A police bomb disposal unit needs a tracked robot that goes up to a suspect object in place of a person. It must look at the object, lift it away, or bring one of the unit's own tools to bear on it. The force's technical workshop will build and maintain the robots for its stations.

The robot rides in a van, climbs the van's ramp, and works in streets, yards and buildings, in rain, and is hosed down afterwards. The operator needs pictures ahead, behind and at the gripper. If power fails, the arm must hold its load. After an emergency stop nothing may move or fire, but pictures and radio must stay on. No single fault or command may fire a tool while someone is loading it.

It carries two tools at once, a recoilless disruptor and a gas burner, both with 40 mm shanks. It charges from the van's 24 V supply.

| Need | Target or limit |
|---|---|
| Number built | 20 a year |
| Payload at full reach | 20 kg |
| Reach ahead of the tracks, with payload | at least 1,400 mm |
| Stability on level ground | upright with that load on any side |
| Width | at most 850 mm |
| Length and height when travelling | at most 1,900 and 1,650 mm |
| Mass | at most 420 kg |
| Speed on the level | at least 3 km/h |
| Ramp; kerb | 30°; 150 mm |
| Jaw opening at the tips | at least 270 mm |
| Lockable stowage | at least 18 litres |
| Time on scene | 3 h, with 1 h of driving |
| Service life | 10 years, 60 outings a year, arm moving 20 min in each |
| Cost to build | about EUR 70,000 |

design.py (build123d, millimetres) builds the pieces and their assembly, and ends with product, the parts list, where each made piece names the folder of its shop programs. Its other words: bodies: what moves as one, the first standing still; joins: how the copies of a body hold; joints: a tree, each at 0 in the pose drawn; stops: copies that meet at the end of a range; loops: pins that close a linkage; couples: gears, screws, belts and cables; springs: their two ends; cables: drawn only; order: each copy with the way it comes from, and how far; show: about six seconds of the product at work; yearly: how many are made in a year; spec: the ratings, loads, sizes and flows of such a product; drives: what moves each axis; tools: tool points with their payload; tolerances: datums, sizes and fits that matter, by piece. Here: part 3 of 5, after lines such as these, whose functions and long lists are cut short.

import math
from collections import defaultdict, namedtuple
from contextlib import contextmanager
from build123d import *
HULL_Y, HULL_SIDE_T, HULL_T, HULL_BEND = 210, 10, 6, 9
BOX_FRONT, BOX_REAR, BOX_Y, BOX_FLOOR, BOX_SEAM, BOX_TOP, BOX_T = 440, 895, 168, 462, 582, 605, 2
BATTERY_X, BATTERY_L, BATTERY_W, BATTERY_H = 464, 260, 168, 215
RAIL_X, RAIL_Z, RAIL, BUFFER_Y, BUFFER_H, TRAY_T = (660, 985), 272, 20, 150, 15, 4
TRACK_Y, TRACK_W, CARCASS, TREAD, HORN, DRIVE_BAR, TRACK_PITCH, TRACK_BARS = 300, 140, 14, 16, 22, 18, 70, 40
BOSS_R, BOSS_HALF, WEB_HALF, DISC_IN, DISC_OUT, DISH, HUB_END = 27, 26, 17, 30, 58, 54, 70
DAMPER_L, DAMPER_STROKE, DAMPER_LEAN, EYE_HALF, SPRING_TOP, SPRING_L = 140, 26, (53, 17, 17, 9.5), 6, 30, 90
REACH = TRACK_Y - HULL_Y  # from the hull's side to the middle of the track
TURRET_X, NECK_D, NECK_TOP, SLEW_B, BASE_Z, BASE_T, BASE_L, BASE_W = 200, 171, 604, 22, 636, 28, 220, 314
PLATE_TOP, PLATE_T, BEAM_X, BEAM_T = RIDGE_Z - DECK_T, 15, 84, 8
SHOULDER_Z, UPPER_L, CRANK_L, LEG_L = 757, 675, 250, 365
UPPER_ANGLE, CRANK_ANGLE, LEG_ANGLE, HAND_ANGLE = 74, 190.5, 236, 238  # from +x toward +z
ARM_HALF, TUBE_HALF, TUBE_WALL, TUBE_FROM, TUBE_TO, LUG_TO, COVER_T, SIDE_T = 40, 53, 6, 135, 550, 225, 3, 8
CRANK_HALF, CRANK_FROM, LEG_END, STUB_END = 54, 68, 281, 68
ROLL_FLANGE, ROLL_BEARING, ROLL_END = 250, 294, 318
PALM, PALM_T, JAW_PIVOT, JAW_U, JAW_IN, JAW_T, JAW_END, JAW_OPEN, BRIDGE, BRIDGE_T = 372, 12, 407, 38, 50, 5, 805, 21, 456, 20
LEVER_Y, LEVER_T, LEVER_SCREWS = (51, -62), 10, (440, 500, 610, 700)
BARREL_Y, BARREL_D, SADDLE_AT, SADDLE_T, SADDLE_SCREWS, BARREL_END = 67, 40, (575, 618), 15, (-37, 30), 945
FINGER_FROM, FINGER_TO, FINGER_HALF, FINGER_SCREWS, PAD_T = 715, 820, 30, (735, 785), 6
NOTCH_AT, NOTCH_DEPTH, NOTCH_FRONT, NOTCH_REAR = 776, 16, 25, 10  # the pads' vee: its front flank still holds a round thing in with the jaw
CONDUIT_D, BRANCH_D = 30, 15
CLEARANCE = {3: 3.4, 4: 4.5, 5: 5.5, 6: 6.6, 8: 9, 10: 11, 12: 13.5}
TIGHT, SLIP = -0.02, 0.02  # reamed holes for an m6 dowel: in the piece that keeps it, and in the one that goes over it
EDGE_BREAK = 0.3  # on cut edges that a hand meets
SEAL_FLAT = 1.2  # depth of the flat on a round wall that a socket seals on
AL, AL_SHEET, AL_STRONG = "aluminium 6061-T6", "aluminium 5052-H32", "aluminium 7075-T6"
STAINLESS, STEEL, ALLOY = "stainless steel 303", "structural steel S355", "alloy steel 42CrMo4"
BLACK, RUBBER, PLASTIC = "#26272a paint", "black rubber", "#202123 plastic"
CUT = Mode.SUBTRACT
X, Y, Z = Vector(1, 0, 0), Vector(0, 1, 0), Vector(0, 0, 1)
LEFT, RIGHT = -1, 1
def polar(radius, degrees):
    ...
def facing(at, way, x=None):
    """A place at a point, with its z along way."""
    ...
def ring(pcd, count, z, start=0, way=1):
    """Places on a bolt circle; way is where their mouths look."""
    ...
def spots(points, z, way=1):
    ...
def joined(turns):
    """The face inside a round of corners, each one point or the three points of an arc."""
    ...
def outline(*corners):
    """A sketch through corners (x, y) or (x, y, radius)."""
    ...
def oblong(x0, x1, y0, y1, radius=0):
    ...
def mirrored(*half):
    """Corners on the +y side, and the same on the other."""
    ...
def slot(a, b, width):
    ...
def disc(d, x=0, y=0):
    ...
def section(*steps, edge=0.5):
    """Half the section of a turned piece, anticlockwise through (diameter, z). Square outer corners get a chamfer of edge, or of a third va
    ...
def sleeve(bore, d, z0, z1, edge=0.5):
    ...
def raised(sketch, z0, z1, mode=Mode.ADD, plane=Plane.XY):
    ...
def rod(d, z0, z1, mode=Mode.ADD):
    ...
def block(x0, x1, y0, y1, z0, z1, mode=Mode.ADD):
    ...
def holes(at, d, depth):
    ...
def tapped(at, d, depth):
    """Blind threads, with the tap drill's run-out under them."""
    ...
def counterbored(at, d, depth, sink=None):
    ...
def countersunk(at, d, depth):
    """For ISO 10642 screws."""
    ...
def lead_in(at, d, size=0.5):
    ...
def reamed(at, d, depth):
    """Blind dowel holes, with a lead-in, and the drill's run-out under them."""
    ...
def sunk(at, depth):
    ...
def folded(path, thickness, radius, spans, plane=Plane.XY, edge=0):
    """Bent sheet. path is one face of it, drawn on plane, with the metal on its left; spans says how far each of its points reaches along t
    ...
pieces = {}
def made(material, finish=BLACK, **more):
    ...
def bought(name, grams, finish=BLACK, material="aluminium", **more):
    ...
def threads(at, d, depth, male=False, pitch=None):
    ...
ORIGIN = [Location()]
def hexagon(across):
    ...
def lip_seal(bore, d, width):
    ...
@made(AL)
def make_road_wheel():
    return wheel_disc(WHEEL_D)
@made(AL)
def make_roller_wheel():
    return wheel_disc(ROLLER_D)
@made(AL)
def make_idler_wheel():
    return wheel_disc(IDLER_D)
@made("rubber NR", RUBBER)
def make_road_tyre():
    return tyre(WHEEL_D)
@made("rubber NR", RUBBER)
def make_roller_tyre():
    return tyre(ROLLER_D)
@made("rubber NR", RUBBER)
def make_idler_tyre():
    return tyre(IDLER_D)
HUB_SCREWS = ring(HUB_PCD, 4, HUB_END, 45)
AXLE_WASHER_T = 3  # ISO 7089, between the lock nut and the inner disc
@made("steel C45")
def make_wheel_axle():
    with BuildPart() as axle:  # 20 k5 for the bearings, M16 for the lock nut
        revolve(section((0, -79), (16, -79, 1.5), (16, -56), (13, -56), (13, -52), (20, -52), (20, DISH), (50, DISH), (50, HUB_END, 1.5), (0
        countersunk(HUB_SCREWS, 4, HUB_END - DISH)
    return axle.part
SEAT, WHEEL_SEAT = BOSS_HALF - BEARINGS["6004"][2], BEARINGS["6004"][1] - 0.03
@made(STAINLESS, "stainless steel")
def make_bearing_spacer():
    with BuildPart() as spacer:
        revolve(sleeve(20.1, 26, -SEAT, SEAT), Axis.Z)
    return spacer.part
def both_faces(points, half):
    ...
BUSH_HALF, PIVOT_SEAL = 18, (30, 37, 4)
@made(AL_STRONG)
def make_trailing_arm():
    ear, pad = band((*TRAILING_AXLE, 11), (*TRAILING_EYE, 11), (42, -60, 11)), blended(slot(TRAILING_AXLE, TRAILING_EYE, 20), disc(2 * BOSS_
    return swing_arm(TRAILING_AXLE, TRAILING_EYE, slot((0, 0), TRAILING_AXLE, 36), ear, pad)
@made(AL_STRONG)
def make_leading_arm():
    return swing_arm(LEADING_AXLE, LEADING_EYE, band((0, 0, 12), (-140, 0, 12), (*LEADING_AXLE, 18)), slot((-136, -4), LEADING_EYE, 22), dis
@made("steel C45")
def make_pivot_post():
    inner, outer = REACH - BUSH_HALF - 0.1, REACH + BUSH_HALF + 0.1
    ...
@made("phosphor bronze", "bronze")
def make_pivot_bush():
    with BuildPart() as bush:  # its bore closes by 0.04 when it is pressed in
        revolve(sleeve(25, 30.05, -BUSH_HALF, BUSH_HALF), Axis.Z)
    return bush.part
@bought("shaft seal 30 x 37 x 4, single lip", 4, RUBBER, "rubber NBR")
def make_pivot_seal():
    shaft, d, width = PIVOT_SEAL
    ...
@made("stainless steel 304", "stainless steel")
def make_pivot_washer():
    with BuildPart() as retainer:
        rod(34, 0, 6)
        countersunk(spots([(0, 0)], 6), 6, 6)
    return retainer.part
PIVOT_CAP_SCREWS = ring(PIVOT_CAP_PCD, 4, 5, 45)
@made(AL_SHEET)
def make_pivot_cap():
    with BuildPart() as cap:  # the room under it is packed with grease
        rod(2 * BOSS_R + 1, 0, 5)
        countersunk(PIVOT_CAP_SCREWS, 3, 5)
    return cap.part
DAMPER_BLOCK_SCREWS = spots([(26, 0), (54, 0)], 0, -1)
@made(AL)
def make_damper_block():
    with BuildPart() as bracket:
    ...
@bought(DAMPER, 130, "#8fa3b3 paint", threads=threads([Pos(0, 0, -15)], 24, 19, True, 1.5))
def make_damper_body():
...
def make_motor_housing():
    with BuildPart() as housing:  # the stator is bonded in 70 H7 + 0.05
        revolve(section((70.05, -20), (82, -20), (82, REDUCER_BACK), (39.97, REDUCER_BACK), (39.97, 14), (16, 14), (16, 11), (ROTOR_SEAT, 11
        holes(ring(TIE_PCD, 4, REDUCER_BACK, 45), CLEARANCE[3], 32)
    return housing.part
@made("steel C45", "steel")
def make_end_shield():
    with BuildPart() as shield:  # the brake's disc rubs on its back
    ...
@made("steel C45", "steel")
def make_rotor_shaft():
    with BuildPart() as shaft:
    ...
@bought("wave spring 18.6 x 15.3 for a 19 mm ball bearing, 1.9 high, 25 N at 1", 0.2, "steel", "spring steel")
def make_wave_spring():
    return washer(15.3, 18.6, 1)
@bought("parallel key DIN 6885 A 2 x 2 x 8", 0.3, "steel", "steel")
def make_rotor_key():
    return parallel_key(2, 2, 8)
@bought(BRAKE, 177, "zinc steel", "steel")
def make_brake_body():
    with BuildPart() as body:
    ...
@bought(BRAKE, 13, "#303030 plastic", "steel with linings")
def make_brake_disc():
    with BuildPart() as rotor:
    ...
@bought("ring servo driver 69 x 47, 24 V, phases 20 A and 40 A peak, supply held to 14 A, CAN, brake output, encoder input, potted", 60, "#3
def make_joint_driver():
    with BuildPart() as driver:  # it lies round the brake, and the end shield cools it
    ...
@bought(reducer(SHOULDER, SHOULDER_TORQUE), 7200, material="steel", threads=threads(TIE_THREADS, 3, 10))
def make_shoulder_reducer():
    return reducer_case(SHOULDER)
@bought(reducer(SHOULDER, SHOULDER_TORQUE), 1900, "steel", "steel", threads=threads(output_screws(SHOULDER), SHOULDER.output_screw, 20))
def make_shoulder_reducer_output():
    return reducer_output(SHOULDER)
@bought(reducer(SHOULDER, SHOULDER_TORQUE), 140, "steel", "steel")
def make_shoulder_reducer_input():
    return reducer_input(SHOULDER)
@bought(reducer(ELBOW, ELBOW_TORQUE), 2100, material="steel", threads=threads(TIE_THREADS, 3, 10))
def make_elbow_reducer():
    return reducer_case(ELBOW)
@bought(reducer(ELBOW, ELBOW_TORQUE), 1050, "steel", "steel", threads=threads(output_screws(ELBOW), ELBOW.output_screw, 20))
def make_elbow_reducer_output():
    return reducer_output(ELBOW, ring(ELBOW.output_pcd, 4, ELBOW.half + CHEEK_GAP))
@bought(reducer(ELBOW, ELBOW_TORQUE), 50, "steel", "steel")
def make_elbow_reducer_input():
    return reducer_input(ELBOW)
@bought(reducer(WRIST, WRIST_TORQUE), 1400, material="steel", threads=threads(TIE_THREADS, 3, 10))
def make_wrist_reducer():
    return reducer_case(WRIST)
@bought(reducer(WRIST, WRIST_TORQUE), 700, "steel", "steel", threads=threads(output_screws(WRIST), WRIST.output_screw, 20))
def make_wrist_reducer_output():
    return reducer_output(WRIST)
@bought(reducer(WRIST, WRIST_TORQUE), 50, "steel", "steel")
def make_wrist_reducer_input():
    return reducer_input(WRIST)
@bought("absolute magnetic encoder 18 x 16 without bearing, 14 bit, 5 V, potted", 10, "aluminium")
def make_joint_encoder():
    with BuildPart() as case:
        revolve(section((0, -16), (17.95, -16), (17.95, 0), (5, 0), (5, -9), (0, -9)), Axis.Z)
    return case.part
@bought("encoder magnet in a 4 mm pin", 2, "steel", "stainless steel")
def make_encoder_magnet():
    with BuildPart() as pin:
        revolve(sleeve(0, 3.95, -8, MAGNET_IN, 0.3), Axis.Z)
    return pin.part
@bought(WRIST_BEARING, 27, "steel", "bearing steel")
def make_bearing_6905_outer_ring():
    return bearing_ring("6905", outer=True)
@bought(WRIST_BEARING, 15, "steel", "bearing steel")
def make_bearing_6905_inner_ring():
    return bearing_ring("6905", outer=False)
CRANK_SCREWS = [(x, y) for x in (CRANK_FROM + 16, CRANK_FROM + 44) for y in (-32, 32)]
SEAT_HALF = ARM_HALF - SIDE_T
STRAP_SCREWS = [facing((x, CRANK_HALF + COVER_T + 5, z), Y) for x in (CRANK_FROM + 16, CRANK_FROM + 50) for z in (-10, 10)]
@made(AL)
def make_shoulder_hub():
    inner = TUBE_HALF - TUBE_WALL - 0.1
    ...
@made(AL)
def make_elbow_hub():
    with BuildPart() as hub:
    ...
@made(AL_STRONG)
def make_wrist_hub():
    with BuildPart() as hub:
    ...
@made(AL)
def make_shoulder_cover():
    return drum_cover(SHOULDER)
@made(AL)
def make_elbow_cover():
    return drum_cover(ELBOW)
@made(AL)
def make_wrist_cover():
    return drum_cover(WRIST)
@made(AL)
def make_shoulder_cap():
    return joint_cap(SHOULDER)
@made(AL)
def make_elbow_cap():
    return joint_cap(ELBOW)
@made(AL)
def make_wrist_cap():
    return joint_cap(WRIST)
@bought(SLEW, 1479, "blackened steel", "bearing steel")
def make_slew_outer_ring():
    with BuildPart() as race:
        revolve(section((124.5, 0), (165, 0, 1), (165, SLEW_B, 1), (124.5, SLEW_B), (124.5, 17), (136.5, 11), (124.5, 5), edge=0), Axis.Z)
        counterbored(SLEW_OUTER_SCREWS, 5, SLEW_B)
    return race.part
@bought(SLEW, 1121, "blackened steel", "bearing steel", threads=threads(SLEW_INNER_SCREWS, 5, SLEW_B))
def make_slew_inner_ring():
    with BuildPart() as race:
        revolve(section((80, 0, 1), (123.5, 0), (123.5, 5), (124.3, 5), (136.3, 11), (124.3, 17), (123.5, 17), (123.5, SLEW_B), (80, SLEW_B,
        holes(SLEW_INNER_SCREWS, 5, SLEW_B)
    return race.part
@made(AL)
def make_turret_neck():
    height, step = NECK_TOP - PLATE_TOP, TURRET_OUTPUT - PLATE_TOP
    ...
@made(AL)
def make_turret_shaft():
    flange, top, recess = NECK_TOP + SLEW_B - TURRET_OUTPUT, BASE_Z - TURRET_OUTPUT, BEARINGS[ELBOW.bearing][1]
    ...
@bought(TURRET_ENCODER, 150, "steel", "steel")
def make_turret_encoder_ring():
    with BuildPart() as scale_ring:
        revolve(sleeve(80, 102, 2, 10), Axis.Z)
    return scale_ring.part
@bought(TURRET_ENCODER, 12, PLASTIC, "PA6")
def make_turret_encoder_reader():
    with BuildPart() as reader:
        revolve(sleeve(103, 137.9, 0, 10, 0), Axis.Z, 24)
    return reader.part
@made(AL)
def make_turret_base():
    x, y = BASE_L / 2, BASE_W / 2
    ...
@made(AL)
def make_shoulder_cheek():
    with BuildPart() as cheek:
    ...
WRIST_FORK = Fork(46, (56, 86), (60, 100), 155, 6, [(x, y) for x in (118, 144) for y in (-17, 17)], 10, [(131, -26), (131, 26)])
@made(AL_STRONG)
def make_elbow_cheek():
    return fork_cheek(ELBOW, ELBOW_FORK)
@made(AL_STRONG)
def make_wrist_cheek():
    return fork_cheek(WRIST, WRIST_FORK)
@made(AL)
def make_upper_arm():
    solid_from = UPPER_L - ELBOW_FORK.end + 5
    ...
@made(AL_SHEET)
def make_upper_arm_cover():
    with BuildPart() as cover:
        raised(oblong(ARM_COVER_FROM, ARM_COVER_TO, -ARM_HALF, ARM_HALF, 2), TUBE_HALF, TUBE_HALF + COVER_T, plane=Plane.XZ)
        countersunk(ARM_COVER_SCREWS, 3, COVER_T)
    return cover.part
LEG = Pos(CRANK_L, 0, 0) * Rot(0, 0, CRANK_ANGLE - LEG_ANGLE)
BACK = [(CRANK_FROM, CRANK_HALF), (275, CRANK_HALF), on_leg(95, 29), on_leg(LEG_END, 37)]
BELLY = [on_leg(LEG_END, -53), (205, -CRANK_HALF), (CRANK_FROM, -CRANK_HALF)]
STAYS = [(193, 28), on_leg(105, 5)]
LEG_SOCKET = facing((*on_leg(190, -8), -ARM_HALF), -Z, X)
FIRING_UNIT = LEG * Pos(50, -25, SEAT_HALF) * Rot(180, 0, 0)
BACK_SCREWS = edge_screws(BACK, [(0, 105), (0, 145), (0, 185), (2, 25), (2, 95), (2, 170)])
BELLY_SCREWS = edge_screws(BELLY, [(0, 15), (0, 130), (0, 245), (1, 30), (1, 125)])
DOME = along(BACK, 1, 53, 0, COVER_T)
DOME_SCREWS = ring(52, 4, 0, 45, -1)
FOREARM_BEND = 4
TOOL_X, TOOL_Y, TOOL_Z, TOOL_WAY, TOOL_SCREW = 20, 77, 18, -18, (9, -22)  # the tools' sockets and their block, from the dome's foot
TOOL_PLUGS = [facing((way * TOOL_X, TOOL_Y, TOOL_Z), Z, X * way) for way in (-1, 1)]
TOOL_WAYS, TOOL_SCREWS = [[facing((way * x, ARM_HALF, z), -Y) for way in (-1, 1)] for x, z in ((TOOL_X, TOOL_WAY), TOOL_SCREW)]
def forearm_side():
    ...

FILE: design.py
@made(AL)
def make_forearm_left():
    with BuildPart() as plate:
        forearm_side()
        countersunk(spots(CRANK_SCREWS, -SIDE_T / 2, -1), 8, SIDE_T)
        countersunk(spots(STAYS, -SIDE_T / 2, -1), 5, SIDE_T)
        for at, d in ((TOOL_WAYS, 7), (TOOL_SCREWS, CLEARANCE[5])):
            holes(spots([tuple((DOME * place).position)[:2] for place in at], SIDE_T / 2), d, SIDE_T)
        holes(spots([tuple(LEG_SOCKET.position)[:2]], SIDE_T / 2), 20, SIDE_T)  # M20 x 1.5
    return plate.part


@made(AL)
def make_forearm_right():
    with BuildPart() as plate:
        forearm_side()
        countersunk(spots(CRANK_SCREWS, SIDE_T / 2), 8, SIDE_T)
        countersunk(spots(STAYS, SIDE_T / 2), 5, SIDE_T)
        holes(spots([tuple((FIRING_UNIT * Pos(*ear)).position)[:2] for ear in ears("Firing unit")], SIDE_T / 2), 4, SIDE_T)
    return plate.part


STAY_D = 12


@made(AL, "aluminium")
def make_forearm_stay():
    with BuildPart() as stay:
        rod(STAY_D, -SEAT_HALF, SEAT_HALF)
        tapped(both_faces([(0, 0)], SEAT_HALF), 5, 14)
    return stay.part


@made(AL)
def make_socket_block():
    side_view = outline((ARM_HALF, -32), (TOOL_Y + 13, -32), (TOOL_Y + 13, TOOL_Z), (TOOL_Y - 12, TOOL_Z), (TOOL_Y - 12, -1), (ARM_HALF, -1))
    with BuildPart() as bracket:  # the firing leads pass through it into the forearm
        raised(side_view, -33, 33, plane=Plane.YZ)
        holes(TOOL_PLUGS, 12, 12)  # M12 x 1.5
        holes(TOOL_PLUGS, 10.5, TOOL_Z - TOOL_WAY + 5)
        holes(TOOL_WAYS, 7, TOOL_Y - ARM_HALF)
        tapped(TOOL_SCREWS, 5, 14)
    return bracket.part


@made(AL_SHEET)
def make_forearm_back(edge=EDGE_BREAK):
    with BuildPart() as cover:
        add(folded(BACK, COVER_T, FOREARM_BEND, (-ARM_HALF, ARM_HALF), edge=edge))
        holes(BACK_SCREWS, CLEARANCE[3], COVER_T)
        holes(sunk(STRAP_SCREWS, 5) + [DOME * Pos(0, 0, -COVER_T) * s for s in DOME_SCREWS], CLEARANCE[4], COVER_T)
        holes([DOME], 14, COVER_T)
    return cover.part


@made(AL_SHEET)
def make_forearm_belly(edge=EDGE_BREAK):
    with BuildPart() as cover:
        add(folded(BELLY, COVER_T, FOREARM_BEND, (-ARM_HALF, ARM_HALF), edge=edge))
        holes(BELLY_SCREWS, CLEARANCE[3], COVER_T)
    return cover.part


@made(AL_SHEET)
def make_crank_strap():
    with BuildPart() as strap:
        raised(oblong(CRANK_FROM, CRANK_FROM + 86, -ARM_HALF, ARM_HALF, 4), -CRANK_HALF - COVER_T - 5, -CRANK_HALF - COVER_T, plane=Plane.XZ)
        countersunk(STRAP_SCREWS, 4, 5)
    return strap.part


@made(AL)
def make_forearm_plug():
    half = ARM_HALF - SIDE_T
    with BuildPart() as plug:  # takes the wrist cheeks' screws and shuts the forearm
        raised(outline((LEG_L - WRIST_FORK.end, -50, 2), (LEG_END, -52.5, 2), (LEG_END, 36.5, 2), (LEG_L - WRIST_FORK.end, 33, 2)), -half, half)
        tapped(both_faces([(LEG_L - x, y) for x, y in WRIST_FORK.screws], half), 6, 14)
        holes(spots([(LEG_L - x, y) for x, y in WRIST_FORK.dowels], half), WRIST_FORK.dowel + TIGHT, 2 * half)
    return plug.part


# ---- Dome camera in its cage

DOME_CAMERA, CAGE_T, CAGE_R, CAGE_WIRE, CAGE_STRAIGHT, CAGE_BEND, CAGE_TURN = "pan, tilt and zoom dome camera 12 V 15 W, IP67, all motors on separate terminals, 24 V 0.5 A", 3, 57, 4, 134, 48, 58
DOME_FLANGE = 6
CAGE_SCREWS = ring(2 * CAGE_R, 4, CAGE_T, 180)[:3]
CAGE_TOP = CAGE_STRAIGHT + CAGE_BEND * math.sin(math.radians(CAGE_TURN))
CAGE_CROWN = CAGE_R - CAGE_BEND * (1 - math.cos(math.radians(CAGE_TURN)))


@bought(DOME_CAMERA, 900, threads=threads(DOME_SCREWS, 4, 10) + threads(sunk(CAGE_SCREWS, CAGE_T - DOME_FLANGE), 3, DOME_FLANGE))
def make_dome_camera():
    with BuildPart() as camera:
        revolve(section((0, 0), (2 * CAGE_R + 14, 0), (2 * CAGE_R + 14, DOME_FLANGE), (92, DOME_FLANGE), (92, 40), (98, 48), (98, 108), (92, 112), (40, 112), (40, 118), (0, 118)), Axis.Z)
        with Locations((0, 0, 128)):
            Sphere(36)
        holes(sunk(CAGE_SCREWS, CAGE_T - DOME_FLANGE), 3, DOME_FLANGE)
        holes(DOME_SCREWS, 4, 10)
    return camera.part


@bought(DOME_CAMERA, 60, "#15171c plastic", "PC")
def make_camera_dome():
    with BuildPart() as dome:
        revolve(Plane.XZ * joined([(Vector(43, 112),), (Vector(46, 112),), (Vector(46, 130), Vector(0, 130) + polar(46, 45), Vector(0, 176)), (Vector(0, 173), Vector(0, 130) + polar(43, 45), Vector(43, 130))]), Axis.Z)
    return dome.part


@made("stainless steel 304")
def make_cage_foot():
    with BuildPart() as foot:
        rod(2 * CAGE_R + 14, 0, CAGE_T)
        holes(ring(2 * CAGE_R, 4, CAGE_T, 45), CAGE_WIRE + 0.1, CAGE_T)
        holes(CAGE_SCREWS, CLEARANCE[3], CAGE_T)
        rod(100, 0, CAGE_T, CUT)
        block(-33.5, 33.5, 0, 2 * CAGE_R, 0, CAGE_T, CUT)  # open toward the sockets
    return foot.part


@made("stainless steel 304")
def make_cage_rib():
    with BuildPart() as rib:
        with BuildLine(Plane.XZ) as path:
            upright = Line((CAGE_R, 0), (CAGE_R, CAGE_STRAIGHT))
            JernArc(upright @ 1, upright % 1, CAGE_BEND, CAGE_TURN)
        sweep(disc(CAGE_WIRE, CAGE_R), path.line)
    return rib.part


def hoop(radius):
    with BuildPart() as wire:
        Torus(radius, CAGE_WIRE / 2)
    return wire.part


CROWN_AT = Vector(CAGE_CROWN, CAGE_TOP) + polar(CAGE_WIRE / 2, 90 + CAGE_TURN)


@made("stainless steel 304")
def make_cage_crown():
    return hoop(CROWN_AT.X)


@made("stainless steel 304")
def make_cage_hoop():
    return hoop(CAGE_R - CAGE_WIRE)


# ---- Wrist roll. From here on z runs along the tube, x across the jaws and y to the right.

ROLL_SCREWS, ROLL_MOTOR_SCREWS, ROLL_COVER_SCREWS, PALM_SCREWS = ring(81, 6, ROLL_FLANGE - 8, 30, -1), ring(42, 4, ROLL_FLANGE + 6, 45), ring(74, 6, ROLL_END + 12), ring(28, 6, PALM + PALM_T)
ROLL_LEAD, LEAD_R, SOCKET_AT, VENT_AT, VENT_FLAT = -120, 28.5, 205, 290, 2.4  # the tube is turned by the first, so that its socket looks down and to the left
ROLL_SOCKET, BLANK_SOCKET = [facing((way * (36 - SEAL_FLAT), 0, SOCKET_AT), X * way, Z) for way in (1, -1)]
SERVICE_PLUG = facing((0, VENT_FLAT - 41, VENT_AT), -Y, Z)
ROLL_MOTOR = "planetary servo gear motor 52 mm, 24 V 80 W, 10 rpm, 50 N m, with its own CAN driver, brake and multi-turn absolute encoder"
ROLL_MOTOR_FACE = ROLL_FLANGE - 4


@made(AL_STRONG)
def make_roll_tube():
    with BuildPart() as tube:
        revolve(section((12.5, STUB_END - 6), (19.97, STUB_END - 6), (19.97, STUB_END), (64, STUB_END), (64, 150), (75, 150), (75, 160), (72, 160), (72, ROLL_FLANGE - 8), (90, ROLL_FLANGE - 8), (90, ROLL_FLANGE),
                        (64, ROLL_FLANGE), (64, ROLL_FLANGE - 6), (62, ROLL_FLANGE - 6), (62, 170), (56, 170), (56, STUB_END + 12), (12.5, STUB_END + 12, 0)), Axis.Z)
        holes(ring(42, 6, STUB_END, 0, -1), CLEARANCE[6], 12)
        holes(ROLL_SCREWS, CLEARANCE[4], 8)
        with Locations(ROLL_SOCKET, BLANK_SOCKET):
            block(-11, 11, -20, 20, 0, 2, CUT)
        holes([ROLL_SOCKET, BLANK_SOCKET], 12, 6)  # M12 x 1.5
    return tube.part


@made(AL_STRONG)
def make_roll_housing():
    with BuildPart() as housing:
        revolve(section((32, ROLL_MOTOR_FACE), (63.9, ROLL_MOTOR_FACE), (63.9, ROLL_FLANGE), (90, ROLL_FLANGE), (90, ROLL_FLANGE + 15), (82, ROLL_FLANGE + 15), (82, ROLL_END), (68, ROLL_END), (68, ROLL_BEARING),
                        (62, ROLL_BEARING, 0), (62, ROLL_FLANGE + 6), (32, ROLL_FLANGE + 6)), Axis.Z)
        tapped(sunk(ROLL_SCREWS, 8), 4, 10)
        countersunk(ROLL_MOTOR_SCREWS, 4, 10)
        tapped(sunk(ROLL_COVER_SCREWS, 12), 3, 9)
        holes(spots([tuple(polar(LEAD_R, ROLL_LEAD))[:2]], ROLL_MOTOR_FACE, -1), 4.2, 10)
        with Locations(SERVICE_PLUG):
            block(-14, 14, -20, 20, 0, 3, CUT)
        holes([SERVICE_PLUG], 12, 10)  # M12 x 1.5
    return housing.part


@bought(ROLL_MOTOR, 1500, "steel", "steel", threads=threads(sunk(ROLL_MOTOR_SCREWS, 10), 4, 12))
def make_roll_motor():
    face = ROLL_MOTOR_FACE
    with BuildPart() as motor:
        revolve(section((0, face - 152), (40, face - 152), (40, face - 136), (48, face - 136), (48, face - 72), (52, face - 72), (52, face), (31.97, face), (31.97, face + 3), (12.05, face + 3), (12.05, face - 10), (24.05, face - 10), (24.05, face - 20), (0, face - 20)), Axis.Z)
        holes(sunk(ROLL_MOTOR_SCREWS, 10), 4, 12)
    return motor.part


@bought(ROLL_MOTOR, 60, "steel", "steel")
def make_roll_motor_shaft():
    with BuildPart() as shaft:  # with its key, DIN 6885 4 x 4
        revolve(sleeve(0, 11.99, ROLL_MOTOR_FACE - 19.95, 278), Axis.Z)
        rod(24, ROLL_MOTOR_FACE - 19.95, ROLL_MOTOR_FACE - 10.05)
        block(0, 7.5, -2, 2, 261, 277)
    return shaft.part


CONES_FROM, CONES_TO, SLIP_FROM, SLIP_LEAD = ROLL_BEARING - 3, ROLL_END + 3, 263, 282.5


@made(ALLOY, "steel")
def make_roll_shaft():
    end, collar = CONES_TO - 0.2, CONES_FROM - 5
    with BuildPart() as shaft:  # the neck's screws clamp both cones on its collar
        revolve(section((12, 260), (23.97, 260), (23.97, collar), (53, collar), (53, CONES_FROM), (45, CONES_FROM), (45, end), (16, end), (16, 279), (12, 279)), Axis.Z)
        block(0, 7.8, -2, 2, 260, 279, CUT)
        tapped(ring(28, 6, end), 5, 14)
        holes([facing((-12, 0, SLIP_LEAD), -X)], 5.5, 6)
    return shaft.part


SLIP_RING, ROLL_RACE = "through-bore slip ring 24 x 54, 4 ways of 10 A", "two tapered roller bearings 32909, matched back to back, 45 x 68 x 30, static 45 kN each"

@bought(SLIP_RING, 100, PLASTIC, "PA6")
def make_slip_ring_stator():
    with BuildPart() as stator:
        revolve(section((34.1, SLIP_FROM), (61.9, SLIP_FROM), (61.9, SLIP_FROM + 3), (54, SLIP_FROM + 3), (54, CONES_FROM - 6), (34.1, CONES_FROM - 6)), Axis.Z)
    return stator.part


@bought(SLIP_RING, 35, "brass", "brass")
def make_slip_ring_rotor():
    with BuildPart() as rotor:
        revolve(sleeve(24, 34, SLIP_FROM - 1, CONES_FROM - 5), Axis.Z)
    return rotor.part


CUPS = ROLL_END - ROLL_BEARING


@bought(ROLL_RACE, 130, "ground steel", "bearing steel")
def make_roll_bearing_outer_ring():
    with BuildPart() as cups:  # their pressure points lie 24 apart, so the pair bears 1080 N m of tilt
        revolve(section((63.6, 0), (68, 0, 0.6), (68, CUPS, 0.6), (63.6, CUPS), (58.6, CUPS / 2), edge=0), Axis.Z)
    return cups.part


@bought(ROLL_RACE, 230, "ground steel", "bearing steel")
def make_roll_bearing_inner_ring():
    with BuildPart() as cones:
        revolve(section((45, -3, 0.6), (55, -3), (55, 0.5), (63.3, 0.5), (58.5, CUPS / 2), (63.3, CUPS - 0.5), (55, CUPS - 0.5), (55, CUPS + 3), (45, CUPS + 3, 0.6), edge=0), Axis.Z)
    return cones.part


@made(AL)
def make_roll_cover():
    with BuildPart() as cover:
        revolve(section((60, ROLL_END), (82, ROLL_END), (82, ROLL_END + 12), (62, ROLL_END + 12), (62, ROLL_END + 5), (60, ROLL_END + 5, 0)), Axis.Z)
        countersunk(ROLL_COVER_SCREWS, 3, 12)
    return cover.part


NECK_COLLAR = 52  # the seal runs on it, and its face clamps the cones


@bought(f"shaft seal {NECK_COLLAR} x 62 x 7", 12, RUBBER, "rubber NBR")
def make_roll_seal():
    return lip_seal(NECK_COLLAR, 62, 7)


@made(AL_STRONG)
def make_gripper_neck():
    with BuildPart() as neck:
        revolve(section((10.5, CONES_TO - 4), (15.97, CONES_TO - 4), (15.97, CONES_TO), (NECK_COLLAR, CONES_TO), (NECK_COLLAR, ROLL_END + 14), (45, ROLL_END + 14), (45, PALM), (15.97, PALM), (15.97, PALM + 3), (10.5, PALM + 3)), Axis.Z)
        holes(ring(28, 6, PALM), CLEARANCE[5], PALM - CONES_TO)
    return neck.part


@bought("sealing grommet with collar, for a 5 mm lead in a 10.5 mm hole", 1, RUBBER, "rubber EPDM")
def make_neck_grommet():
    with BuildPart() as grommet:  # it keeps water out of the hollow shaft and off the slip ring
        revolve(section((5, -8), (10, -8), (11.5, -6), (11.5, 0), (14, 0), (14, 1.5), (5, 1.5), edge=0), Axis.Z)
    return grommet.part


def screw_plug(d, height, length):
    with BuildPart() as plug:
        revolve(section((0, -length), (12, -length), (12, 0), (d, 0), (d, height, 1.5), (0, height)), Axis.Z)
        raised(hexagon(8), height - 5, height, CUT)
    return plug.part


@bought("screw plug M12 x 1.5 with pressure vent and face seal", 25, "stainless steel", "stainless steel", threads=threads(ORIGIN, 12, 4.5, True, 1.5))
def make_vent_plug():
    return screw_plug(27, 10, 4.5)


@bought("blanking plug M12 x 1.5 with face seal", 18, "stainless steel", "stainless steel", threads=threads(ORIGIN, 12, 5, True, 1.5))
def make_blank_plug():
    return screw_plug(18, 12, 5)


# ---- Gripper: a ball screw moves a crosshead, whose pins swing both jaws through sliding blocks

BLOCK_FROM, BLOCK_TO = 68, 112
BLOCK_SCREWS, BLOCK_DOWELS = [(x, 90) for x in (-24, 24)], [(x, 90) for x in (-40, 40)]  # the dowels line both blocks' pivots up
BRIDGE_SCREWS, JAW_MOTOR_SCREWS = [(0, 79), (0, 101)], [(x, y) for x in (-13, 13) for y in (-29, 29)]
JAW_STROKE = JAW_U * math.tan(math.radians(JAW_OPEN))
JAW_DRIVE = "ball screw drive: servo gear motor 42 mm, 24 V 60 W, with its own CAN driver, brake and multi-turn absolute encoder, thrust bearing, ball screw 16 x 4, 12 kN"


def both_ends(points):
    return points + [(-p[0], -p[1], *p[2:]) for p in points]


@made(AL_STRONG)
def make_gripper_palm():
    with BuildPart() as palm:
        raised(oblong(-55, 55, -125, 125, 10), PALM, PALM + PALM_T)
        rod(16, PALM, PALM + PALM_T, CUT)
        counterbored(PALM_SCREWS, 5, PALM_T)
        holes(spots(both_ends(BLOCK_SCREWS), PALM + PALM_T), CLEARANCE[6], PALM_T)
        holes(spots(both_ends(BLOCK_DOWELS), PALM + PALM_T), 6 + TIGHT, PALM_T)
    return palm.part


SET_SCREWS = [facing((side * JAW_U, 90, JAW_PIVOT + 10.5), Z) for side in (LEFT, RIGHT)]
PIVOT_BORES = [facing((side * JAW_U, BLOCK_TO, JAW_PIVOT), Y) for side in (LEFT, RIGHT)]
LEAD_CLIP, CLIP_OUT = facing((0, BLOCK_TO, 425), Y, Z), 22


@made(AL_STRONG)
def make_gripper_block():
    foot, knuckle = PALM + PALM_T, JAW_PIVOT + 10.5
    half = [(JAW_U + 10.5, foot), (JAW_U + 10.5, knuckle, 10.5), (20, knuckle, 8.5), (20, BRIDGE)]
    with BuildPart() as bracket:
        raised(outline(*half, *[(-c[0], *c[1:]) for c in reversed(half)]), -BLOCK_TO, -BLOCK_FROM, plane=Plane.XZ)
        holes(PIVOT_BORES, 12, BLOCK_TO - BLOCK_FROM)
        lead_in(PIVOT_BORES, 12)
        tapped(spots(BLOCK_SCREWS, foot, -1), 6, 15)
        reamed(spots(BLOCK_DOWELS, foot, -1), 6 + SLIP, 10)
        tapped([LEAD_CLIP], 4, 9)
        tapped(spots(BRIDGE_SCREWS, BRIDGE), 8, 17)
        holes(SET_SCREWS, 4, 6)
    return bracket.part


JAW_PIN = ((11.1, -BLOCK_TO), (11.95, 2 - BLOCK_TO), (11.95, BLOCK_TO - 2), (11.1, BLOCK_TO))


@made("hardened shaft steel", "ground steel")
def make_jaw_pin():
    with BuildPart() as pin:
        revolve(section((0, -BLOCK_TO), *JAW_PIN, (0, BLOCK_TO), edge=0), Axis.Z)
    return pin.part


@bought("cable clip for 5 mm on an M4 stud", 5, PLASTIC, "PA6", threads=threads(ORIGIN, 4, 8, True))
def make_lead_clip():
    with BuildPart() as clip:
        revolve(section((0, -8), (4, -8), (4, 0), (9, 0), (9, CLIP_OUT - 3), (0, CLIP_OUT - 3)), Axis.Z)
        with Locations(facing((0, 0, CLIP_OUT), X)):
            rod(12, -5, 5)
            rod(5, -5, 5, CUT)
    return clip.part


@made(STEEL)
def make_gripper_bridge():
    with BuildPart() as bridge:
        raised(outline(*both_ends([(23, -45), (32, 0, 60), (23, 45), (16, BLOCK_TO + 2, 4), (-16, BLOCK_TO + 2, 4)])), BRIDGE, BRIDGE + BRIDGE_T)
        rod(34, BRIDGE, BRIDGE + BRIDGE_T, CUT)
        lead_in(spots([(0, 0)], BRIDGE + BRIDGE_T), 34)
        holes(spots(both_ends(BRIDGE_SCREWS), BRIDGE + BRIDGE_T), CLEARANCE[8], BRIDGE_T)
        holes(spots(JAW_MOTOR_SCREWS, BRIDGE + BRIDGE_T), 6, BRIDGE_T)
    return bridge.part


@bought(JAW_DRIVE, 1050, material="steel")
def make_jaw_motor():
    face = BRIDGE + BRIDGE_T
    with BuildPart() as motor:
        raised(oblong(-21, 21, -36, 36, 6), face, face + 8)
        revolve(section((16.05, face - 6), (33.95, face - 6), (33.95, face), (42, face), (42, face + 150), (30, face + 150), (30, face + 165), (0, face + 165), (0, face + 20), (16.05, face + 20)), Axis.Z)
        holes(spots(JAW_MOTOR_SCREWS, face + 8), CLEARANCE[6], 8)
    return motor.part


@bought(JAW_DRIVE, 150, "steel", "steel")
def make_jaw_screw():
    with BuildPart() as screw:
        revolve(sleeve(0, 16, JAW_PIVOT - 11, BRIDGE + BRIDGE_T + 19.9), Axis.Z)
    return screw.part


@bought(JAW_DRIVE, 130, "steel", "steel", threads=threads([Pos(0, 0, JAW_PIVOT + 9)], 24, 16, True, 1.5))
def make_jaw_nut():
    with BuildPart() as nut:
        revolve(section((16.05, JAW_PIVOT - 7), (24, JAW_PIVOT - 7), (24, JAW_PIVOT + 9), (32, JAW_PIVOT + 9), (32, JAW_PIVOT + 33), (16.05, JAW_PIVOT + 33)), Axis.Z)
    return nut.part


CROSSHEAD = ((0, -67.5), (15.95, -67.5), (15.95, -45.5), (44, -45.5), (44, 45.5), (15.95, 45.5), (15.95, 67.5), (0, 67.5))


@made(ALLOY, "blackened steel")
def make_crosshead():
    with BuildPart() as head:
        revolve(section(*CROSSHEAD), Axis.Z)
        for side in (LEFT, RIGHT):
            block(side * 9, side * 23, -23, 23, -46, 46, CUT)
        holes([facing((9, 0, 0), X)], 24, 18)  # M24 x 1.5
    return head.part


FORK_HALF, FORK_TIP, FORK_ROOT, FORK_R, PRONG = 10, -15, 20, 8.5, 12


@made("phosphor bronze", "bronze")
def make_slide_block():
    with BuildPart() as shoe:  # greased; it spreads the pin's 2.9 kN to 15 MPa on the fork
        raised(oblong(-11, 11, 0.025 - FORK_HALF, FORK_HALF - 0.025, 1), -LEVER_T / 2, LEVER_T / 2)
        rod(16, -LEVER_T / 2, LEVER_T / 2, CUT)
    return shoe.part


@made(STEEL, "blackened steel")
def make_jaw_lever():
    """Drawn with x across the jaws and y along them; its milled fork takes a sliding block."""
    at, wide = JAW_PIVOT, FORK_HALF + PRONG
    fork = [(FORK_TIP, at + FORK_HALF + 1), (FORK_TIP + 2, at + FORK_HALF), (FORK_ROOT, at + FORK_HALF, FORK_R), (FORK_ROOT, at - FORK_HALF, FORK_R), (FORK_TIP + 2, at - FORK_HALF), (FORK_TIP, at - FORK_HALF - 1)]
    with BuildPart() as lever:
        raised(outline((JAW_IN, at - wide, wide), (JAW_IN, 712), (38, 712, 2), (32, 570), (28, at + 44, 30), (16, at + wide, 12), (FORK_TIP, at + wide, 4), *fork,
                       (FORK_TIP, at - wide, 4)), -LEVER_T / 2, LEVER_T / 2)
        holes(spots([(JAW_U, at)], LEVER_T / 2), 12, LEVER_T)
        tapped([facing((JAW_IN, y, 0), X) for y in LEVER_SCREWS], 4, 7)
    return lever.part


ON_PLATE = Plane((JAW_IN, 0, 0), Z, X)  # x along the jaw, y to the left
SADDLE_HOLES = [(at + SADDLE_T / 2, side * (BARREL_Y + y)) for at in SADDLE_AT for side in (LEFT, RIGHT) for y in SADDLE_SCREWS]
LEVER_HOLES, FINGER_HOLES = [(x, -y) for x in LEVER_SCREWS for y in LEVER_Y], [(x, 0) for x in FINGER_SCREWS]


@made(AL)
def make_jaw_plate():
    rows = [(548, 596, (14, 44)), (640, 686, (20, 50, 80)), (726, 774, (20, 50, 80))]
    with BuildPart() as plate:
        raised(mirrored((520, 42, 12), (JAW_PIVOT, 42, 4), (JAW_PIVOT, 125, 4), (468, 125, 6), (476, 90, 8), (556, 90, 8), (566, 125, 10), (640, 125, 40), (JAW_END, 100, 30)), 0, JAW_T)
        for start, end, ys in rows:
            for y in ys + tuple(-y for y in ys):
                raised(slot((start + 4.5, y), (end - 4.5, y), 9), 0, JAW_T, CUT)
        countersunk(spots(LEVER_HOLES, JAW_T), 4, JAW_T)
        countersunk(spots(FINGER_HOLES + SADDLE_HOLES, JAW_T), 5, JAW_T)
    return plate.part


def notch(out):
    """A line so far from the jaws' middle, with the vee in it; drawn like the lever."""
    front, rear = NOTCH_DEPTH / math.tan(math.radians(NOTCH_FRONT)), (NOTCH_AT - FINGER_FROM) * math.tan(math.radians(NOTCH_REAR))
    return [(out, FINGER_TO), (out, NOTCH_AT + front, 5), (out + NOTCH_DEPTH, NOTCH_AT, 10), (out + NOTCH_DEPTH - rear, FINGER_FROM)]


@made(AL)
def make_jaw_finger():
    with BuildPart() as finger:
        raised(outline((JAW_IN, FINGER_FROM), (JAW_IN, JAW_END), (22, FINGER_TO, 4), *notch(PAD_T + 0.1)), -FINGER_HALF, FINGER_HALF)
        tapped([facing((JAW_IN, y, 0), X) for y in FINGER_SCREWS], 5, 13)
    return finger.part


@made("rubber NR", RUBBER)
def make_jaw_pad():
    with BuildPart() as pad:
        raised(outline(*notch(0.1), *reversed(notch(PAD_T + 0.1))), -FINGER_HALF, FINGER_HALF)
        for y in range(FINGER_FROM + 4, FINGER_TO - 10, 8):  # grooves between its ribs
            raised(outline(*notch(-1), *reversed(notch(1.6))) & oblong(-5, JAW_IN, y, y + 3), -FINGER_HALF, FINGER_HALF, CUT)
    return pad.part


CAP_SCREWS, BARREL_CAP_T = (-25, 25), 28
GUARD_Y = SADDLE_SCREWS[1] + 7


def barrel_clamp(low, high):
    """Half of a split clamp, x across the jaws, y outward from the barrel's axis."""
    raised(oblong(low, high, SADDLE_SCREWS[0] - 7, GUARD_Y, 1), 0, SADDLE_T)
    rod(BARREL_D, 0, SADDLE_T, CUT)


@made(AL)
def make_barrel_saddle():
    with BuildPart() as saddle:  # it stays on the jaw and keeps the aim when a barrel is taken out
        barrel_clamp(-JAW_IN, -0.5)
        raised(oblong(-JAW_IN - 3, -30.5, -23, 2, 3.2), 0, SADDLE_T, CUT)  # bridges the jaw's lever
        tapped([facing((-JAW_IN, y, SADDLE_T / 2), -X) for y in SADDLE_SCREWS], 5, 13)
        tapped([facing((-0.5, y, SADDLE_T / 2), X) for y in CAP_SCREWS], 5, 13)
    return saddle.part


@made(AL)
def make_barrel_cap():
    with BuildPart() as cap:
        barrel_clamp(0.5, BARREL_CAP_T)
        holes([facing((BARREL_CAP_T, y, SADDLE_T / 2), X) for y in CAP_SCREWS], CLEARANCE[5], BARREL_CAP_T)
        tapped([facing((22, GUARD_Y, SADDLE_T / 2), Y)], 4, 6)
    return cap.part


GUARD_SCREWS = [(at + SADDLE_T / 2, 22) for at in SADDLE_AT]


@made(AL_SHEET)
def make_barrel_guard():
    start, end = SADDLE_AT[0] - 2, SADDLE_AT[1] + SADDLE_T + 2
    with BuildPart() as guard:
        raised(oblong(start, end, 1 - JAW_IN, 44, 4) - oblong(start + 17, end - 17, -36, 32, 5), -1.5, 1.5)
        holes(spots(GUARD_SCREWS, 1.5), CLEARANCE[4], 3)
    return guard.part


BURNER, DISRUPTOR = "gas burner lance with its own cartridge, valve and electric igniter, 40 mm shank", "recoilless water-jet disruptor, 40 mm shank"


@bought(BURNER, 1100, "aluminium", "aluminium")
def make_burner():
    with BuildPart() as lance:
        revolve(section((0, 516), (26, 516), (26, 560), (BARREL_D, 562), (BARREL_D, 640), (36, 640), (36, 827), (42, 827), (42, 912), (0, 912)), Axis.Z)
    return lance.part


@bought(BURNER, 260, PLASTIC, "PA6")
def make_burner_sleeve():
    with BuildPart() as grip:
        revolve(section((36, 640), (54, 640, 2), (54, 778, 2), (43, 778), (43, 827), (36, 827), edge=0), Axis.Z)
    return grip.part


@bought(BURNER, 190, "#c9b48f paint", "brass")
def make_burner_tip():
    with BuildPart() as tip:
        revolve(section((0, 912), (42, 912), (42, 924), (36, 928), (36, BARREL_END), (24, BARREL_END), (24, 930), (0, 930)), Axis.Z)
        raised(outline((-17, 940), (-13, 940), (-13, 988, 5), (20, 992), (20, 996), (-17, 992, 8)), -5, 5, plane=Plane.XZ)
        with Locations((14.5, 0)):
            rod(5, 940, 982)
    return tip.part


@bought(DISRUPTOR, 1300, "stainless steel", "stainless steel")
def make_disruptor():
    with BuildPart() as barrel:
        revolve(section((0, 530), (26, 530), (26, 566), (46, 566), (46, SADDLE_AT[0] - 0.1), (BARREL_D, SADDLE_AT[0] - 0.1), (BARREL_D, SADDLE_AT[1] + SADDLE_T + 0.1), (46, SADDLE_AT[1] + SADDLE_T + 0.1),
                        (46, 640), (26, 640), (26, 853), (31, 853), (31, BARREL_END, 1.5), (20, BARREL_END), (20, 880), (0, 880)), Axis.Z)
    return barrel.part


@bought(DISRUPTOR, 120, PLASTIC, "PA6")
def make_disruptor_sleeve():
    with BuildPart() as grip:
        revolve(sleeve(26, 32, 640, 853), Axis.Z)
    return grip.part


# ---- Conduit fittings and plugs

@bought("swivel conduit elbow, 30 mm conduit, M32, with face seal", 70, PLASTIC, "PA6", threads=threads(ORIGIN, 32, 10, True, 1.5))
def make_conduit_elbow():
    with BuildPart() as elbow:
        rod(32, -10, 0)
        raised(hexagon(44), 0, 6)
        rod(38, 6, 34)
        with Locations((0, 0, 34)):
            Sphere(20)
        with Locations(facing((0, 0, 34), -X)):
            rod(38, 0, 45)
            rod(42, 36, 50)
            rod(CONDUIT_D + 0.4, 0, 50, CUT)
        rod(26, -10, 40, CUT)
    return elbow.part


@bought("lock nut M32 x 1.5 for a conduit fitting", 8, PLASTIC, "PA6", threads=threads([Pos(0, 0, 6)], 32, 6, pitch=1.5))
def make_conduit_nut():
    with BuildPart() as nut:
        raised(hexagon(41) - disc(32), 0, 6)
    return nut.part


TEE_HALF, TEE_BRANCH, PUSH_IN, TEE_SPACING, LEG_BEND_R, LEG_BEND, PLUG_L, ADAPTER = 48, 46, 14, (195, 223), 230, 22, 64, (16, 20)


@bought("conduit tee, 30 mm conduit with a 15 mm branch", 60, PLASTIC, "PA6")
def make_conduit_tee():
    stop = TEE_HALF - PUSH_IN
    with BuildPart() as tee:
        revolve(section((0, -TEE_HALF), (41, -TEE_HALF), (41, -stop), (37, -stop), (37, stop), (41, stop), (41, TEE_HALF), (0, TEE_HALF), edge=1), Axis.Z)
        with Locations(facing((0, 0, 0), X)):
            rod(27, 0, TEE_BRANCH)
            rod(31, 30, 42)
            rod(BRANCH_D + 1, 0, TEE_BRANCH, CUT)
        rod(24, -stop, stop, CUT)
        holes(both_faces([(0, 0)], TEE_HALF), CONDUIT_D - 0.05, PUSH_IN)
    return tee.part


def corrugated(length):
    ribs = [(d, z + dz) for z in range(PUSH_IN + 2, length - PUSH_IN - 5, 6) for d, dz in ((CONDUIT_D, 0), (27, 1), (27, 2), (CONDUIT_D, 3))]
    with BuildPart() as hose:
        revolve(section((24, 0), (CONDUIT_D, 0), *ribs, (CONDUIT_D, length), (24, length)), Axis.Z)
    return hose.part


@bought("corrugated conduit 30 mm, 127 long", 20, PLASTIC, "PA6")
def make_upper_arm_conduit():
    return corrugated(TEE_SPACING[0] - 2 * (TEE_HALF - PUSH_IN))


@bought("corrugated conduit 30 mm, 155 long", 25, PLASTIC, "PA6")
def make_crank_conduit():
    return corrugated(TEE_SPACING[1] - 2 * (TEE_HALF - PUSH_IN))


@bought("corrugated conduit 30 mm, 116 long", 20, PLASTIC, "PA6")
def make_leg_conduit():
    with BuildPart() as hose:
        with BuildLine(Plane.YZ) as path:
            bow = JernArc((0, PUSH_IN), (0, 1), LEG_BEND_R, -LEG_BEND)
            Line((0, 0), (0, PUSH_IN))
            Line(bow @ 1, bow @ 1 + (bow % 1) * PUSH_IN)
        sweep(disc(CONDUIT_D) - disc(24), path.line)
    return hose.part


ADAPTER_END = Pos(0, 0, ADAPTER[0]) * Rot(0, 45, 0) * Pos(0, 0, ADAPTER[1])


@bought("connector backshell, 45 degrees, for a conduit tee", 25, PLASTIC, "PA6")
def make_conduit_adapter():
    with BuildPart() as adapter:
        rod(30, 0, ADAPTER[0])
        with Locations((0, 0, ADAPTER[0])):
            Sphere(16)
        with Locations(ADAPTER_END):
            rod(30, -ADAPTER[1], 0)
            rod(BRANCH_D + 1.05, 0, 12)
            rod(12, -ADAPTER[1] - 3, 12, CUT)
        rod(BRANCH_D + 1, 0, ADAPTER[0] + 3, CUT)
    return adapter.part


@bought("conduit fork, 30 mm conduit to two of 15 mm", 50, PLASTIC, "PA6")
def make_conduit_fork():
    with BuildPart() as fork:
        rod(44, 0, 26)
        raised(slot((0, -10), (0, 10), 23), 26, 50)
        with Locations((0, -11), (0, 11)):
            rod(20, 50, 72)
            rod(BRANCH_D + 1, PUSH_IN + 1, 72, CUT)
        rod(24, 0, 24, CUT)
        rod(CONDUIT_D - 0.05, 0, PUSH_IN, CUT)
    return fork.part


CLAMP_OUT, CLAMP_ASIDE, CLAMP = 28, 20, "swivel guide for 30 mm conduit on an M6 stud"


@bought(CLAMP, 8, "blackened steel", "steel", threads=threads(ORIGIN, 6, 7, True))
def make_conduit_stud():
    with BuildPart() as stud:
        revolve(section((0, -7), (6, -7), (6, 0), (14, 0), (14, 1), (8, 1), (8, 6), (13, 6), (13, 9), (0, 9), edge=0), Axis.Z)
    return stud.part


@bought(CLAMP, 30, PLASTIC, "PA6")
def make_conduit_clamp():
    with BuildPart() as clamp:  # it turns on the joint's axis, and the conduit slides through it
        raised(slot((0, 0), (0, CLAMP_ASIDE), 20), 1.1, 9)
        rod(8.2, 0, 9, CUT)
        rod(13.4, 5.9, 9, CUT)
        with Locations(facing((0, CLAMP_ASIDE, CLAMP_OUT), X)):
            rod(44, -11, 11)
            rod(48, -3, 3)
            rod(CONDUIT_D + 2, -11, 11, CUT)
    return clamp.part


@bought("sealed circular connector M12, L-coded, 4 poles of 16 A, socket with face seal and plug", 45, "nickel", "brass", threads=threads(ORIGIN, 12, 5, True, 1.5))
def make_drum_plug():
    with BuildPart() as plug:
        revolve(section((10, -5), (12, -5), (12, 0), (18, 0), (18, 6), (15, 6), (15, 10), (17, 10), (17, 30), (16, 30), (16, 36), (18, 36), (18, 52), (10, 52)), Axis.Z)
    return plug.part


@bought("sealed circular connector M23, 12 poles of 8 A, keyed, M20 socket with plug", 110, "#4a4a48 paint", threads=threads(ORIGIN, 20, 8, True, 1.5))
def make_arm_plug():
    with BuildPart() as plug:
        revolve(section((13, -8), (20, -8), (20, 0), (36, 0), (36, 5), (28, 5), (28, 12), (35, 12), (35, 34), (29, 34), (29, 44), (33, 44), (33, PLUG_L), (BRANCH_D + 1.05, PLUG_L), (BRANCH_D + 1.05, PLUG_L + 12), (13, PLUG_L + 12)), Axis.Z)
    return plug.part


@bought("right-angle circular plug, 4 poles, keyed, M12", 60, "nickel", "brass", threads=threads(ORIGIN, 12, 8, True, 1.5))
def make_tool_plug():
    with BuildPart() as plug:
        revolve(section((0, -8), (12, -8), (12, 0), (24, 0), (24, 4), (20, 4), (20, 10), (25, 10), (25, 26), (19, 26), (19, 52, 3), (0, 52)), Axis.Z)
        with Locations(facing((0, 0, 42), X)):
            rod(16, 0, 22)
            rod(19, 14, 28)
    return plug.part


@bought("dust cap for a circular socket, on a lanyard", 12, "#b9b0a0 paint")
def make_dust_cap():
    with BuildPart() as cap:
        revolve(section((18, -5), (23, -5), (23, 5, 1), (0, 5), (0, 2), (18, 2)), Axis.Z)
    return cap.part


# ---- Where everything goes, in the order of assembly

places, bodies = defaultdict(list), defaultdict(list, hull=[])
order, joins, joints, loops, couples, stops, springs, drives = [], [], [], [], [], [], [], []
open_groups = [order]
STANDARD = {"Screw": "ISO4762", "Sunk screw": "ISO10642", "Button screw": "ISO7380", "Bolt": "ISO4017", "Set screw": "ISO4026"}


def rounded(vector):
    return [round(v, 4) for v in vector]


def heading(place, way=Z):
    return (place * Pos(way)).position - place.position


def copy_of(name, place, body):
    places[name].append(place)
    bodies[body].append(f"{name}-{len(places[name])}")
    return bodies[body][-1]


def put(name, at, body, way=Z, travel=60, past=None, **how):
    """Puts copies in, each from the side that way names in its own frame; past lists the moves that lead on from there."""
    names, by_way = [], defaultdict(list)
    for place in at if isinstance(at, list) else [at]:
        names.append(copy_of(name, place, body))
        by_way[tuple(rounded(heading(place, way)))].append(names[-1])
    for side, group in by_way.items():
        way_in = {"path": [rounded(Vector(side) * travel), *map(rounded, past)]} if past else {"from": list(side), "travel": travel}
        open_groups[-1].append({"put": group, **(how or way_in)})
    return names if isinstance(at, list) else names[0]


def unit(place, *parts, way=Z, travel=60):
    """Puts in a bought unit, whose parts are (name, body) or (name, body, place)."""
    names = [copy_of(part[0], part[2] if len(part) > 2 else place, part[1]) for part in parts]
    open_groups[-1].append({"put": names, "from": rounded(heading(place, way)), "travel": travel})
    return names


@contextmanager
def group(name, way, travel):
    open_groups.append([])
    yield
    steps = open_groups.pop()
    open_groups[-1] += [{"group": name, "steps": steps}, {"put": ["@" + name], "from": rounded(way), "travel": travel}]

def fasten(kind, d, length, frame, at, body, finish="blackened steel", **how):
    name = f"{kind} M{d}x{length}"
    pieces.setdefault(name, {"bought": f"{STANDARD[kind]} M{d}x{length}", "finish": finish})
    return put(name, [frame * place for place in at], body, travel=length + 2, **how)


def press_dowels(d, length, depth, frame, at, body, holder):
    """Presses dowels so deep into the piece that keeps them."""
    name = f"Dowel {d}x{length}"
    pieces[name] = {"bought": f"ISO2338 {d}x{length}", "finish": "blackened steel"}
    joins.extend([pin, holder, "press"] for pin in put(name, [frame * place for place in sunk(at, depth)], body, travel=depth + 2))


def nut(kind, d, at, body, **how):
    pieces[f"{kind} M{d}"] = {"bought": f"{'ISO7040' if kind == 'Lock nut' else 'ISO4035'} M{d}", "finish": "blackened steel"}
    return put(f"{kind} M{d}", at, body, travel=1.4 * d + 2, **how)


def clinch(sheet, at, body, out):
    """Presses nuts into the inner face of the box's sheet; out is the way to its open side."""
    pieces["Clinch nut M4"] = {"bought": "CLINCH M4"}
    for copy in put("Clinch nut M4", [place * FLIP * Pos(0, 0, BOX_T) for place in at], body, travel=10, past=[out]):
        join(copy, sheet, "press")


def ball_bearing(number, place, outer, inner, way=Z, travel=30):
    names = [f"Bearing {number} {part} ring" for part in ("outer", "inner")]
    pieces.update({name: {"bought": f"BEARING {number}"} for name in names if name not in pieces})
    return unit(place, (names[0], outer), (names[1], inner), way=way, travel=travel)


def join(a, b, how):
    joins.append([a, b, how])


def joint(name, kind, on, place, way=Z, moves=None, **more):
    joints.append({"name": name, "type": kind, "on": on, "moves": moves or name, "at": rounded(place.position), "axis": rounded(heading(place, way)), **more})


def outward(side, x, z, y=HULL_Y):
    return facing((x, side * y, z), Y * side, X)


def upright(side, x, z):
    """In the middle of a track, drawn as seen from the left."""
    return facing((x, side * TRACK_Y, z), -Y, X)


def link(x, z, angle):
    way = polar(1, angle)
    return facing((x, 0, z), Y, (way.X, 0, way.Y))


HERE, FLIP, ACROSS = Location(), Rot(180, 0, 0), Rot(90, 0, 0)
SIDES = {LEFT: "left", RIGHT: "right"}
UPPER = link(TURRET_X, SHOULDER_Z, UPPER_ANGLE)
CRANK = link(*tuple((UPPER * Pos(UPPER_L, 0, 0)).position)[::2], CRANK_ANGLE)
HAND_LINK = link(*tuple((CRANK * LEG * Pos(LEG_L, 0, 0)).position)[::2], HAND_ANGLE)
HAND = HAND_LINK * facing((0, 0, 0), X, Y)
ROLL_TUBE = HAND * Rot(0, 0, ROLL_LEAD)
TURRET_PLATE, BASE, TRAY, BATTERY_TRAY = Pos(TURRET_X, 0, PLATE_TOP), Pos(TURRET_X, 0, BASE_Z), Pos(0, 0, TRAY_Z), Pos(BATTERY_X, 0, FLOOR_TOP)


def fit_hull():
    floor = put("Hull floor", HERE, "hull")
    join(put("Battery tray", BATTERY_TRAY, "hull", travel=330), floor, "weld")
    sides = [put("Hull side", facing((0, side * (HULL_Y - HULL_SIDE_T / 2), 0), -Y, X), "hull", Z * -side) for side in SIDES]
    beams = put("Turret beam", [facing((TURRET_X + way * BEAM_X, 0, 0), X, Y) for way in (-1, 1)], "hull", Y, 110)
    plate = put("Turret plate", TURRET_PLATE, "hull")
    joins.extend([a, b, "weld"] for a, others in ((floor, sides), (plate, beams), (sides[0], beams), (sides[1], beams)) for b in others)  # TIG


def fit_panels():
    for name, at in (("Head lamp", HEAD_LAMPS), ("Tail lamp", TAIL_LAMPS), ("Hull camera", HULL_CAMERAS)):
        for place in at:
            unit(place, (name, "hull"), (name + " lens", "hull"))
    put("Charge socket", CHARGE_SOCKET, "hull")
    put("Battery vent", BATTERY_VENT, "hull")
    for outside, inside, place in (("Arming key", "Arming contacts", ARMING_KEY), ("Stop button", "Stop contacts", STOP_BUTTON), ("Isolator knob", "Isolator", ISOLATOR)):
        put(outside, place, "hull")
        put(inside, place, "hull", -Z, 20)


def through_hatch(place):
    """The way out of the hull from a place on its side, behind the turret's beams."""
    return [Y * -place.position.Y / 5, Z * (RAIL_Z - place.position.Z + 20), X * (BATTERY_X - place.position.X), Z * 200]


def fit_block(name, place, screws_at):
    block_copy = put(name, place, "hull")
    fasten("Screw", 8, 25, place, sunk(screws_at, -HULL_SIDE_T), "hull", past=through_hatch(place))
    return block_copy


def fit_wheel(kind, place, name, carrier, carrier_copy):
    """Bearings into the arm, then the outer disc with the axle, the inner disc and its nut. Returns the outer tyre."""
    join(ball_bearing("6004", place * FLIP * Pos(0, 0, SEAT), carrier, name)[0], carrier_copy, "press")
    put("Bearing spacer", place, name)
    join(ball_bearing("6004", place * Pos(0, 0, SEAT), carrier, name)[0], carrier_copy, "press")
    tyres = []
    for half, frame in (("outer", place), ("inner", place * FLIP)):
        with group(f"{name}, {half} half", heading(frame), 140 if half == "outer" else 55):
            wheel = put(f"{kind} wheel", frame, name)
            tyres.append(put(f"{kind} tyre", frame, name))
            join(tyres[-1], wheel, "overmould")
            if half == "outer":
                put("Wheel axle", place, name, travel=140)
                fasten("Sunk screw", 4, 25, place, HUB_SCREWS, name, "stainless steel")
    pieces["Washer M16"] = {"bought": "ISO7089 M16", "finish": "blackened steel"}
    put("Washer M16", place * FLIP * Pos(0, 0, DISH), name, travel=27)
    nut("Lock nut", 16, place * FLIP * Pos(0, 0, DISH + AXLE_WASHER_T), name)
    joint(name, "hinge", carrier, place, Z * heading(place).Y)
    return tyres[0]


def swing_limit(station):
    """Degrees that an arm rises until its damper is shut."""
    eye, top = station.eye - station.pivot, station.top - station.pivot
    between = lambda length: math.degrees(math.acos((eye.length ** 2 + top.length ** 2 - length ** 2) / (2 * eye.length * top.length)))
    return round(between(DAMPER_L) - between(DAMPER_L - DAMPER_STROKE), 2)


def fit_station(side, number, station):
    arm, wheel, damper, piston = (f"{SIDES[side]} {part} {number}" for part in ("arm", "wheel", "damper", "piston"))
    post, frame = outward(side, *tuple(station.pivot)[:2]), upright(side, *tuple(station.pivot)[:2])
    top, eye = upright(side, *tuple(station.top)[:2]), upright(side, *tuple(station.eye)[:2])
    up = polar(1, 90 - station.lean)
    strut = facing(top.position, (up.X, 0, up.Y), (up.Y, 0, -up.X))
    put("Pivot post", post, "hull")
    nut("Lock nut", 20, post * FLIP * Pos(0, 0, HULL_SIDE_T), "hull", past=through_hatch(post))
    fit_block("Damper block", outward(side, *tuple(station.top)[:2]), DAMPER_BLOCK_SCREWS)
    with group(arm, Y * side, 170):
        arm_copy = put(station.arm, frame, arm)
        join(put("Pivot bush", frame, arm), arm_copy, "press")
        join(put("Pivot seal", post * Pos(0, 0, REACH - BOSS_HALF), arm, -Z, 20), arm_copy, "press")
        with group(damper, -Y, 60):
            body, rod_copy = unit(strut, ("Damper body", damper), ("Damper rod", piston))
            spring = put("Wheel spring", strut * Pos(0, 0, -SPRING_TOP - SPRING_L), "hull", travel=135)
            put("Spring collar", strut * Pos(0, 0, -SPRING_TOP), damper, travel=45)
        put("Shoulder screw", eye * Pos(0, 0, EYE_HALF), arm)
        tyre_copy = fit_wheel("Road", outward(side, *tuple(station.axle)[:2], TRACK_Y), wheel, arm, arm_copy)
    put("Pivot washer", post * Pos(0, 0, REACH + BUSH_HALF + 0.1), "hull")
    fasten("Sunk screw", 6, 20, post, [Pos(0, 0, REACH + BUSH_HALF + 6.1)], "hull")
    cap = post * Pos(0, 0, REACH + BOSS_HALF)
    put("Pivot cap", cap, arm)
    fasten("Sunk screw", 3, 12, cap, PIVOT_CAP_SCREWS, arm, "stainless steel")
    put("Long shoulder screw", outward(side, *tuple(station.top)[:2], TRACK_Y + EYE_HALF), "hull")
    rise = swing_limit(station)
    joint(arm, "hinge", "hull", frame, Z if station.axle.X > station.pivot.X else -Z, range=[0, rise])
    joint(damper, "hinge", "hull", top)
    joint(piston, "slide", damper, strut, range=[0, DAMPER_STROKE])
    loops.append({"between": [piston, arm], "at": rounded(eye.position), "axis": [0, 1, 0]})
    stops.extend({"joint": arm, "at": at, "between": [rod_copy, body]} for at in (0, rise))
    springs.append({"copy": spring, "from": [damper, rounded((strut * Pos(0, 0, -SPRING_TOP)).position)], "to": [piston, rounded((strut * Pos(0, 0, -SPRING_TOP - SPRING_L)).position)]})
    return wheel, tyre_copy
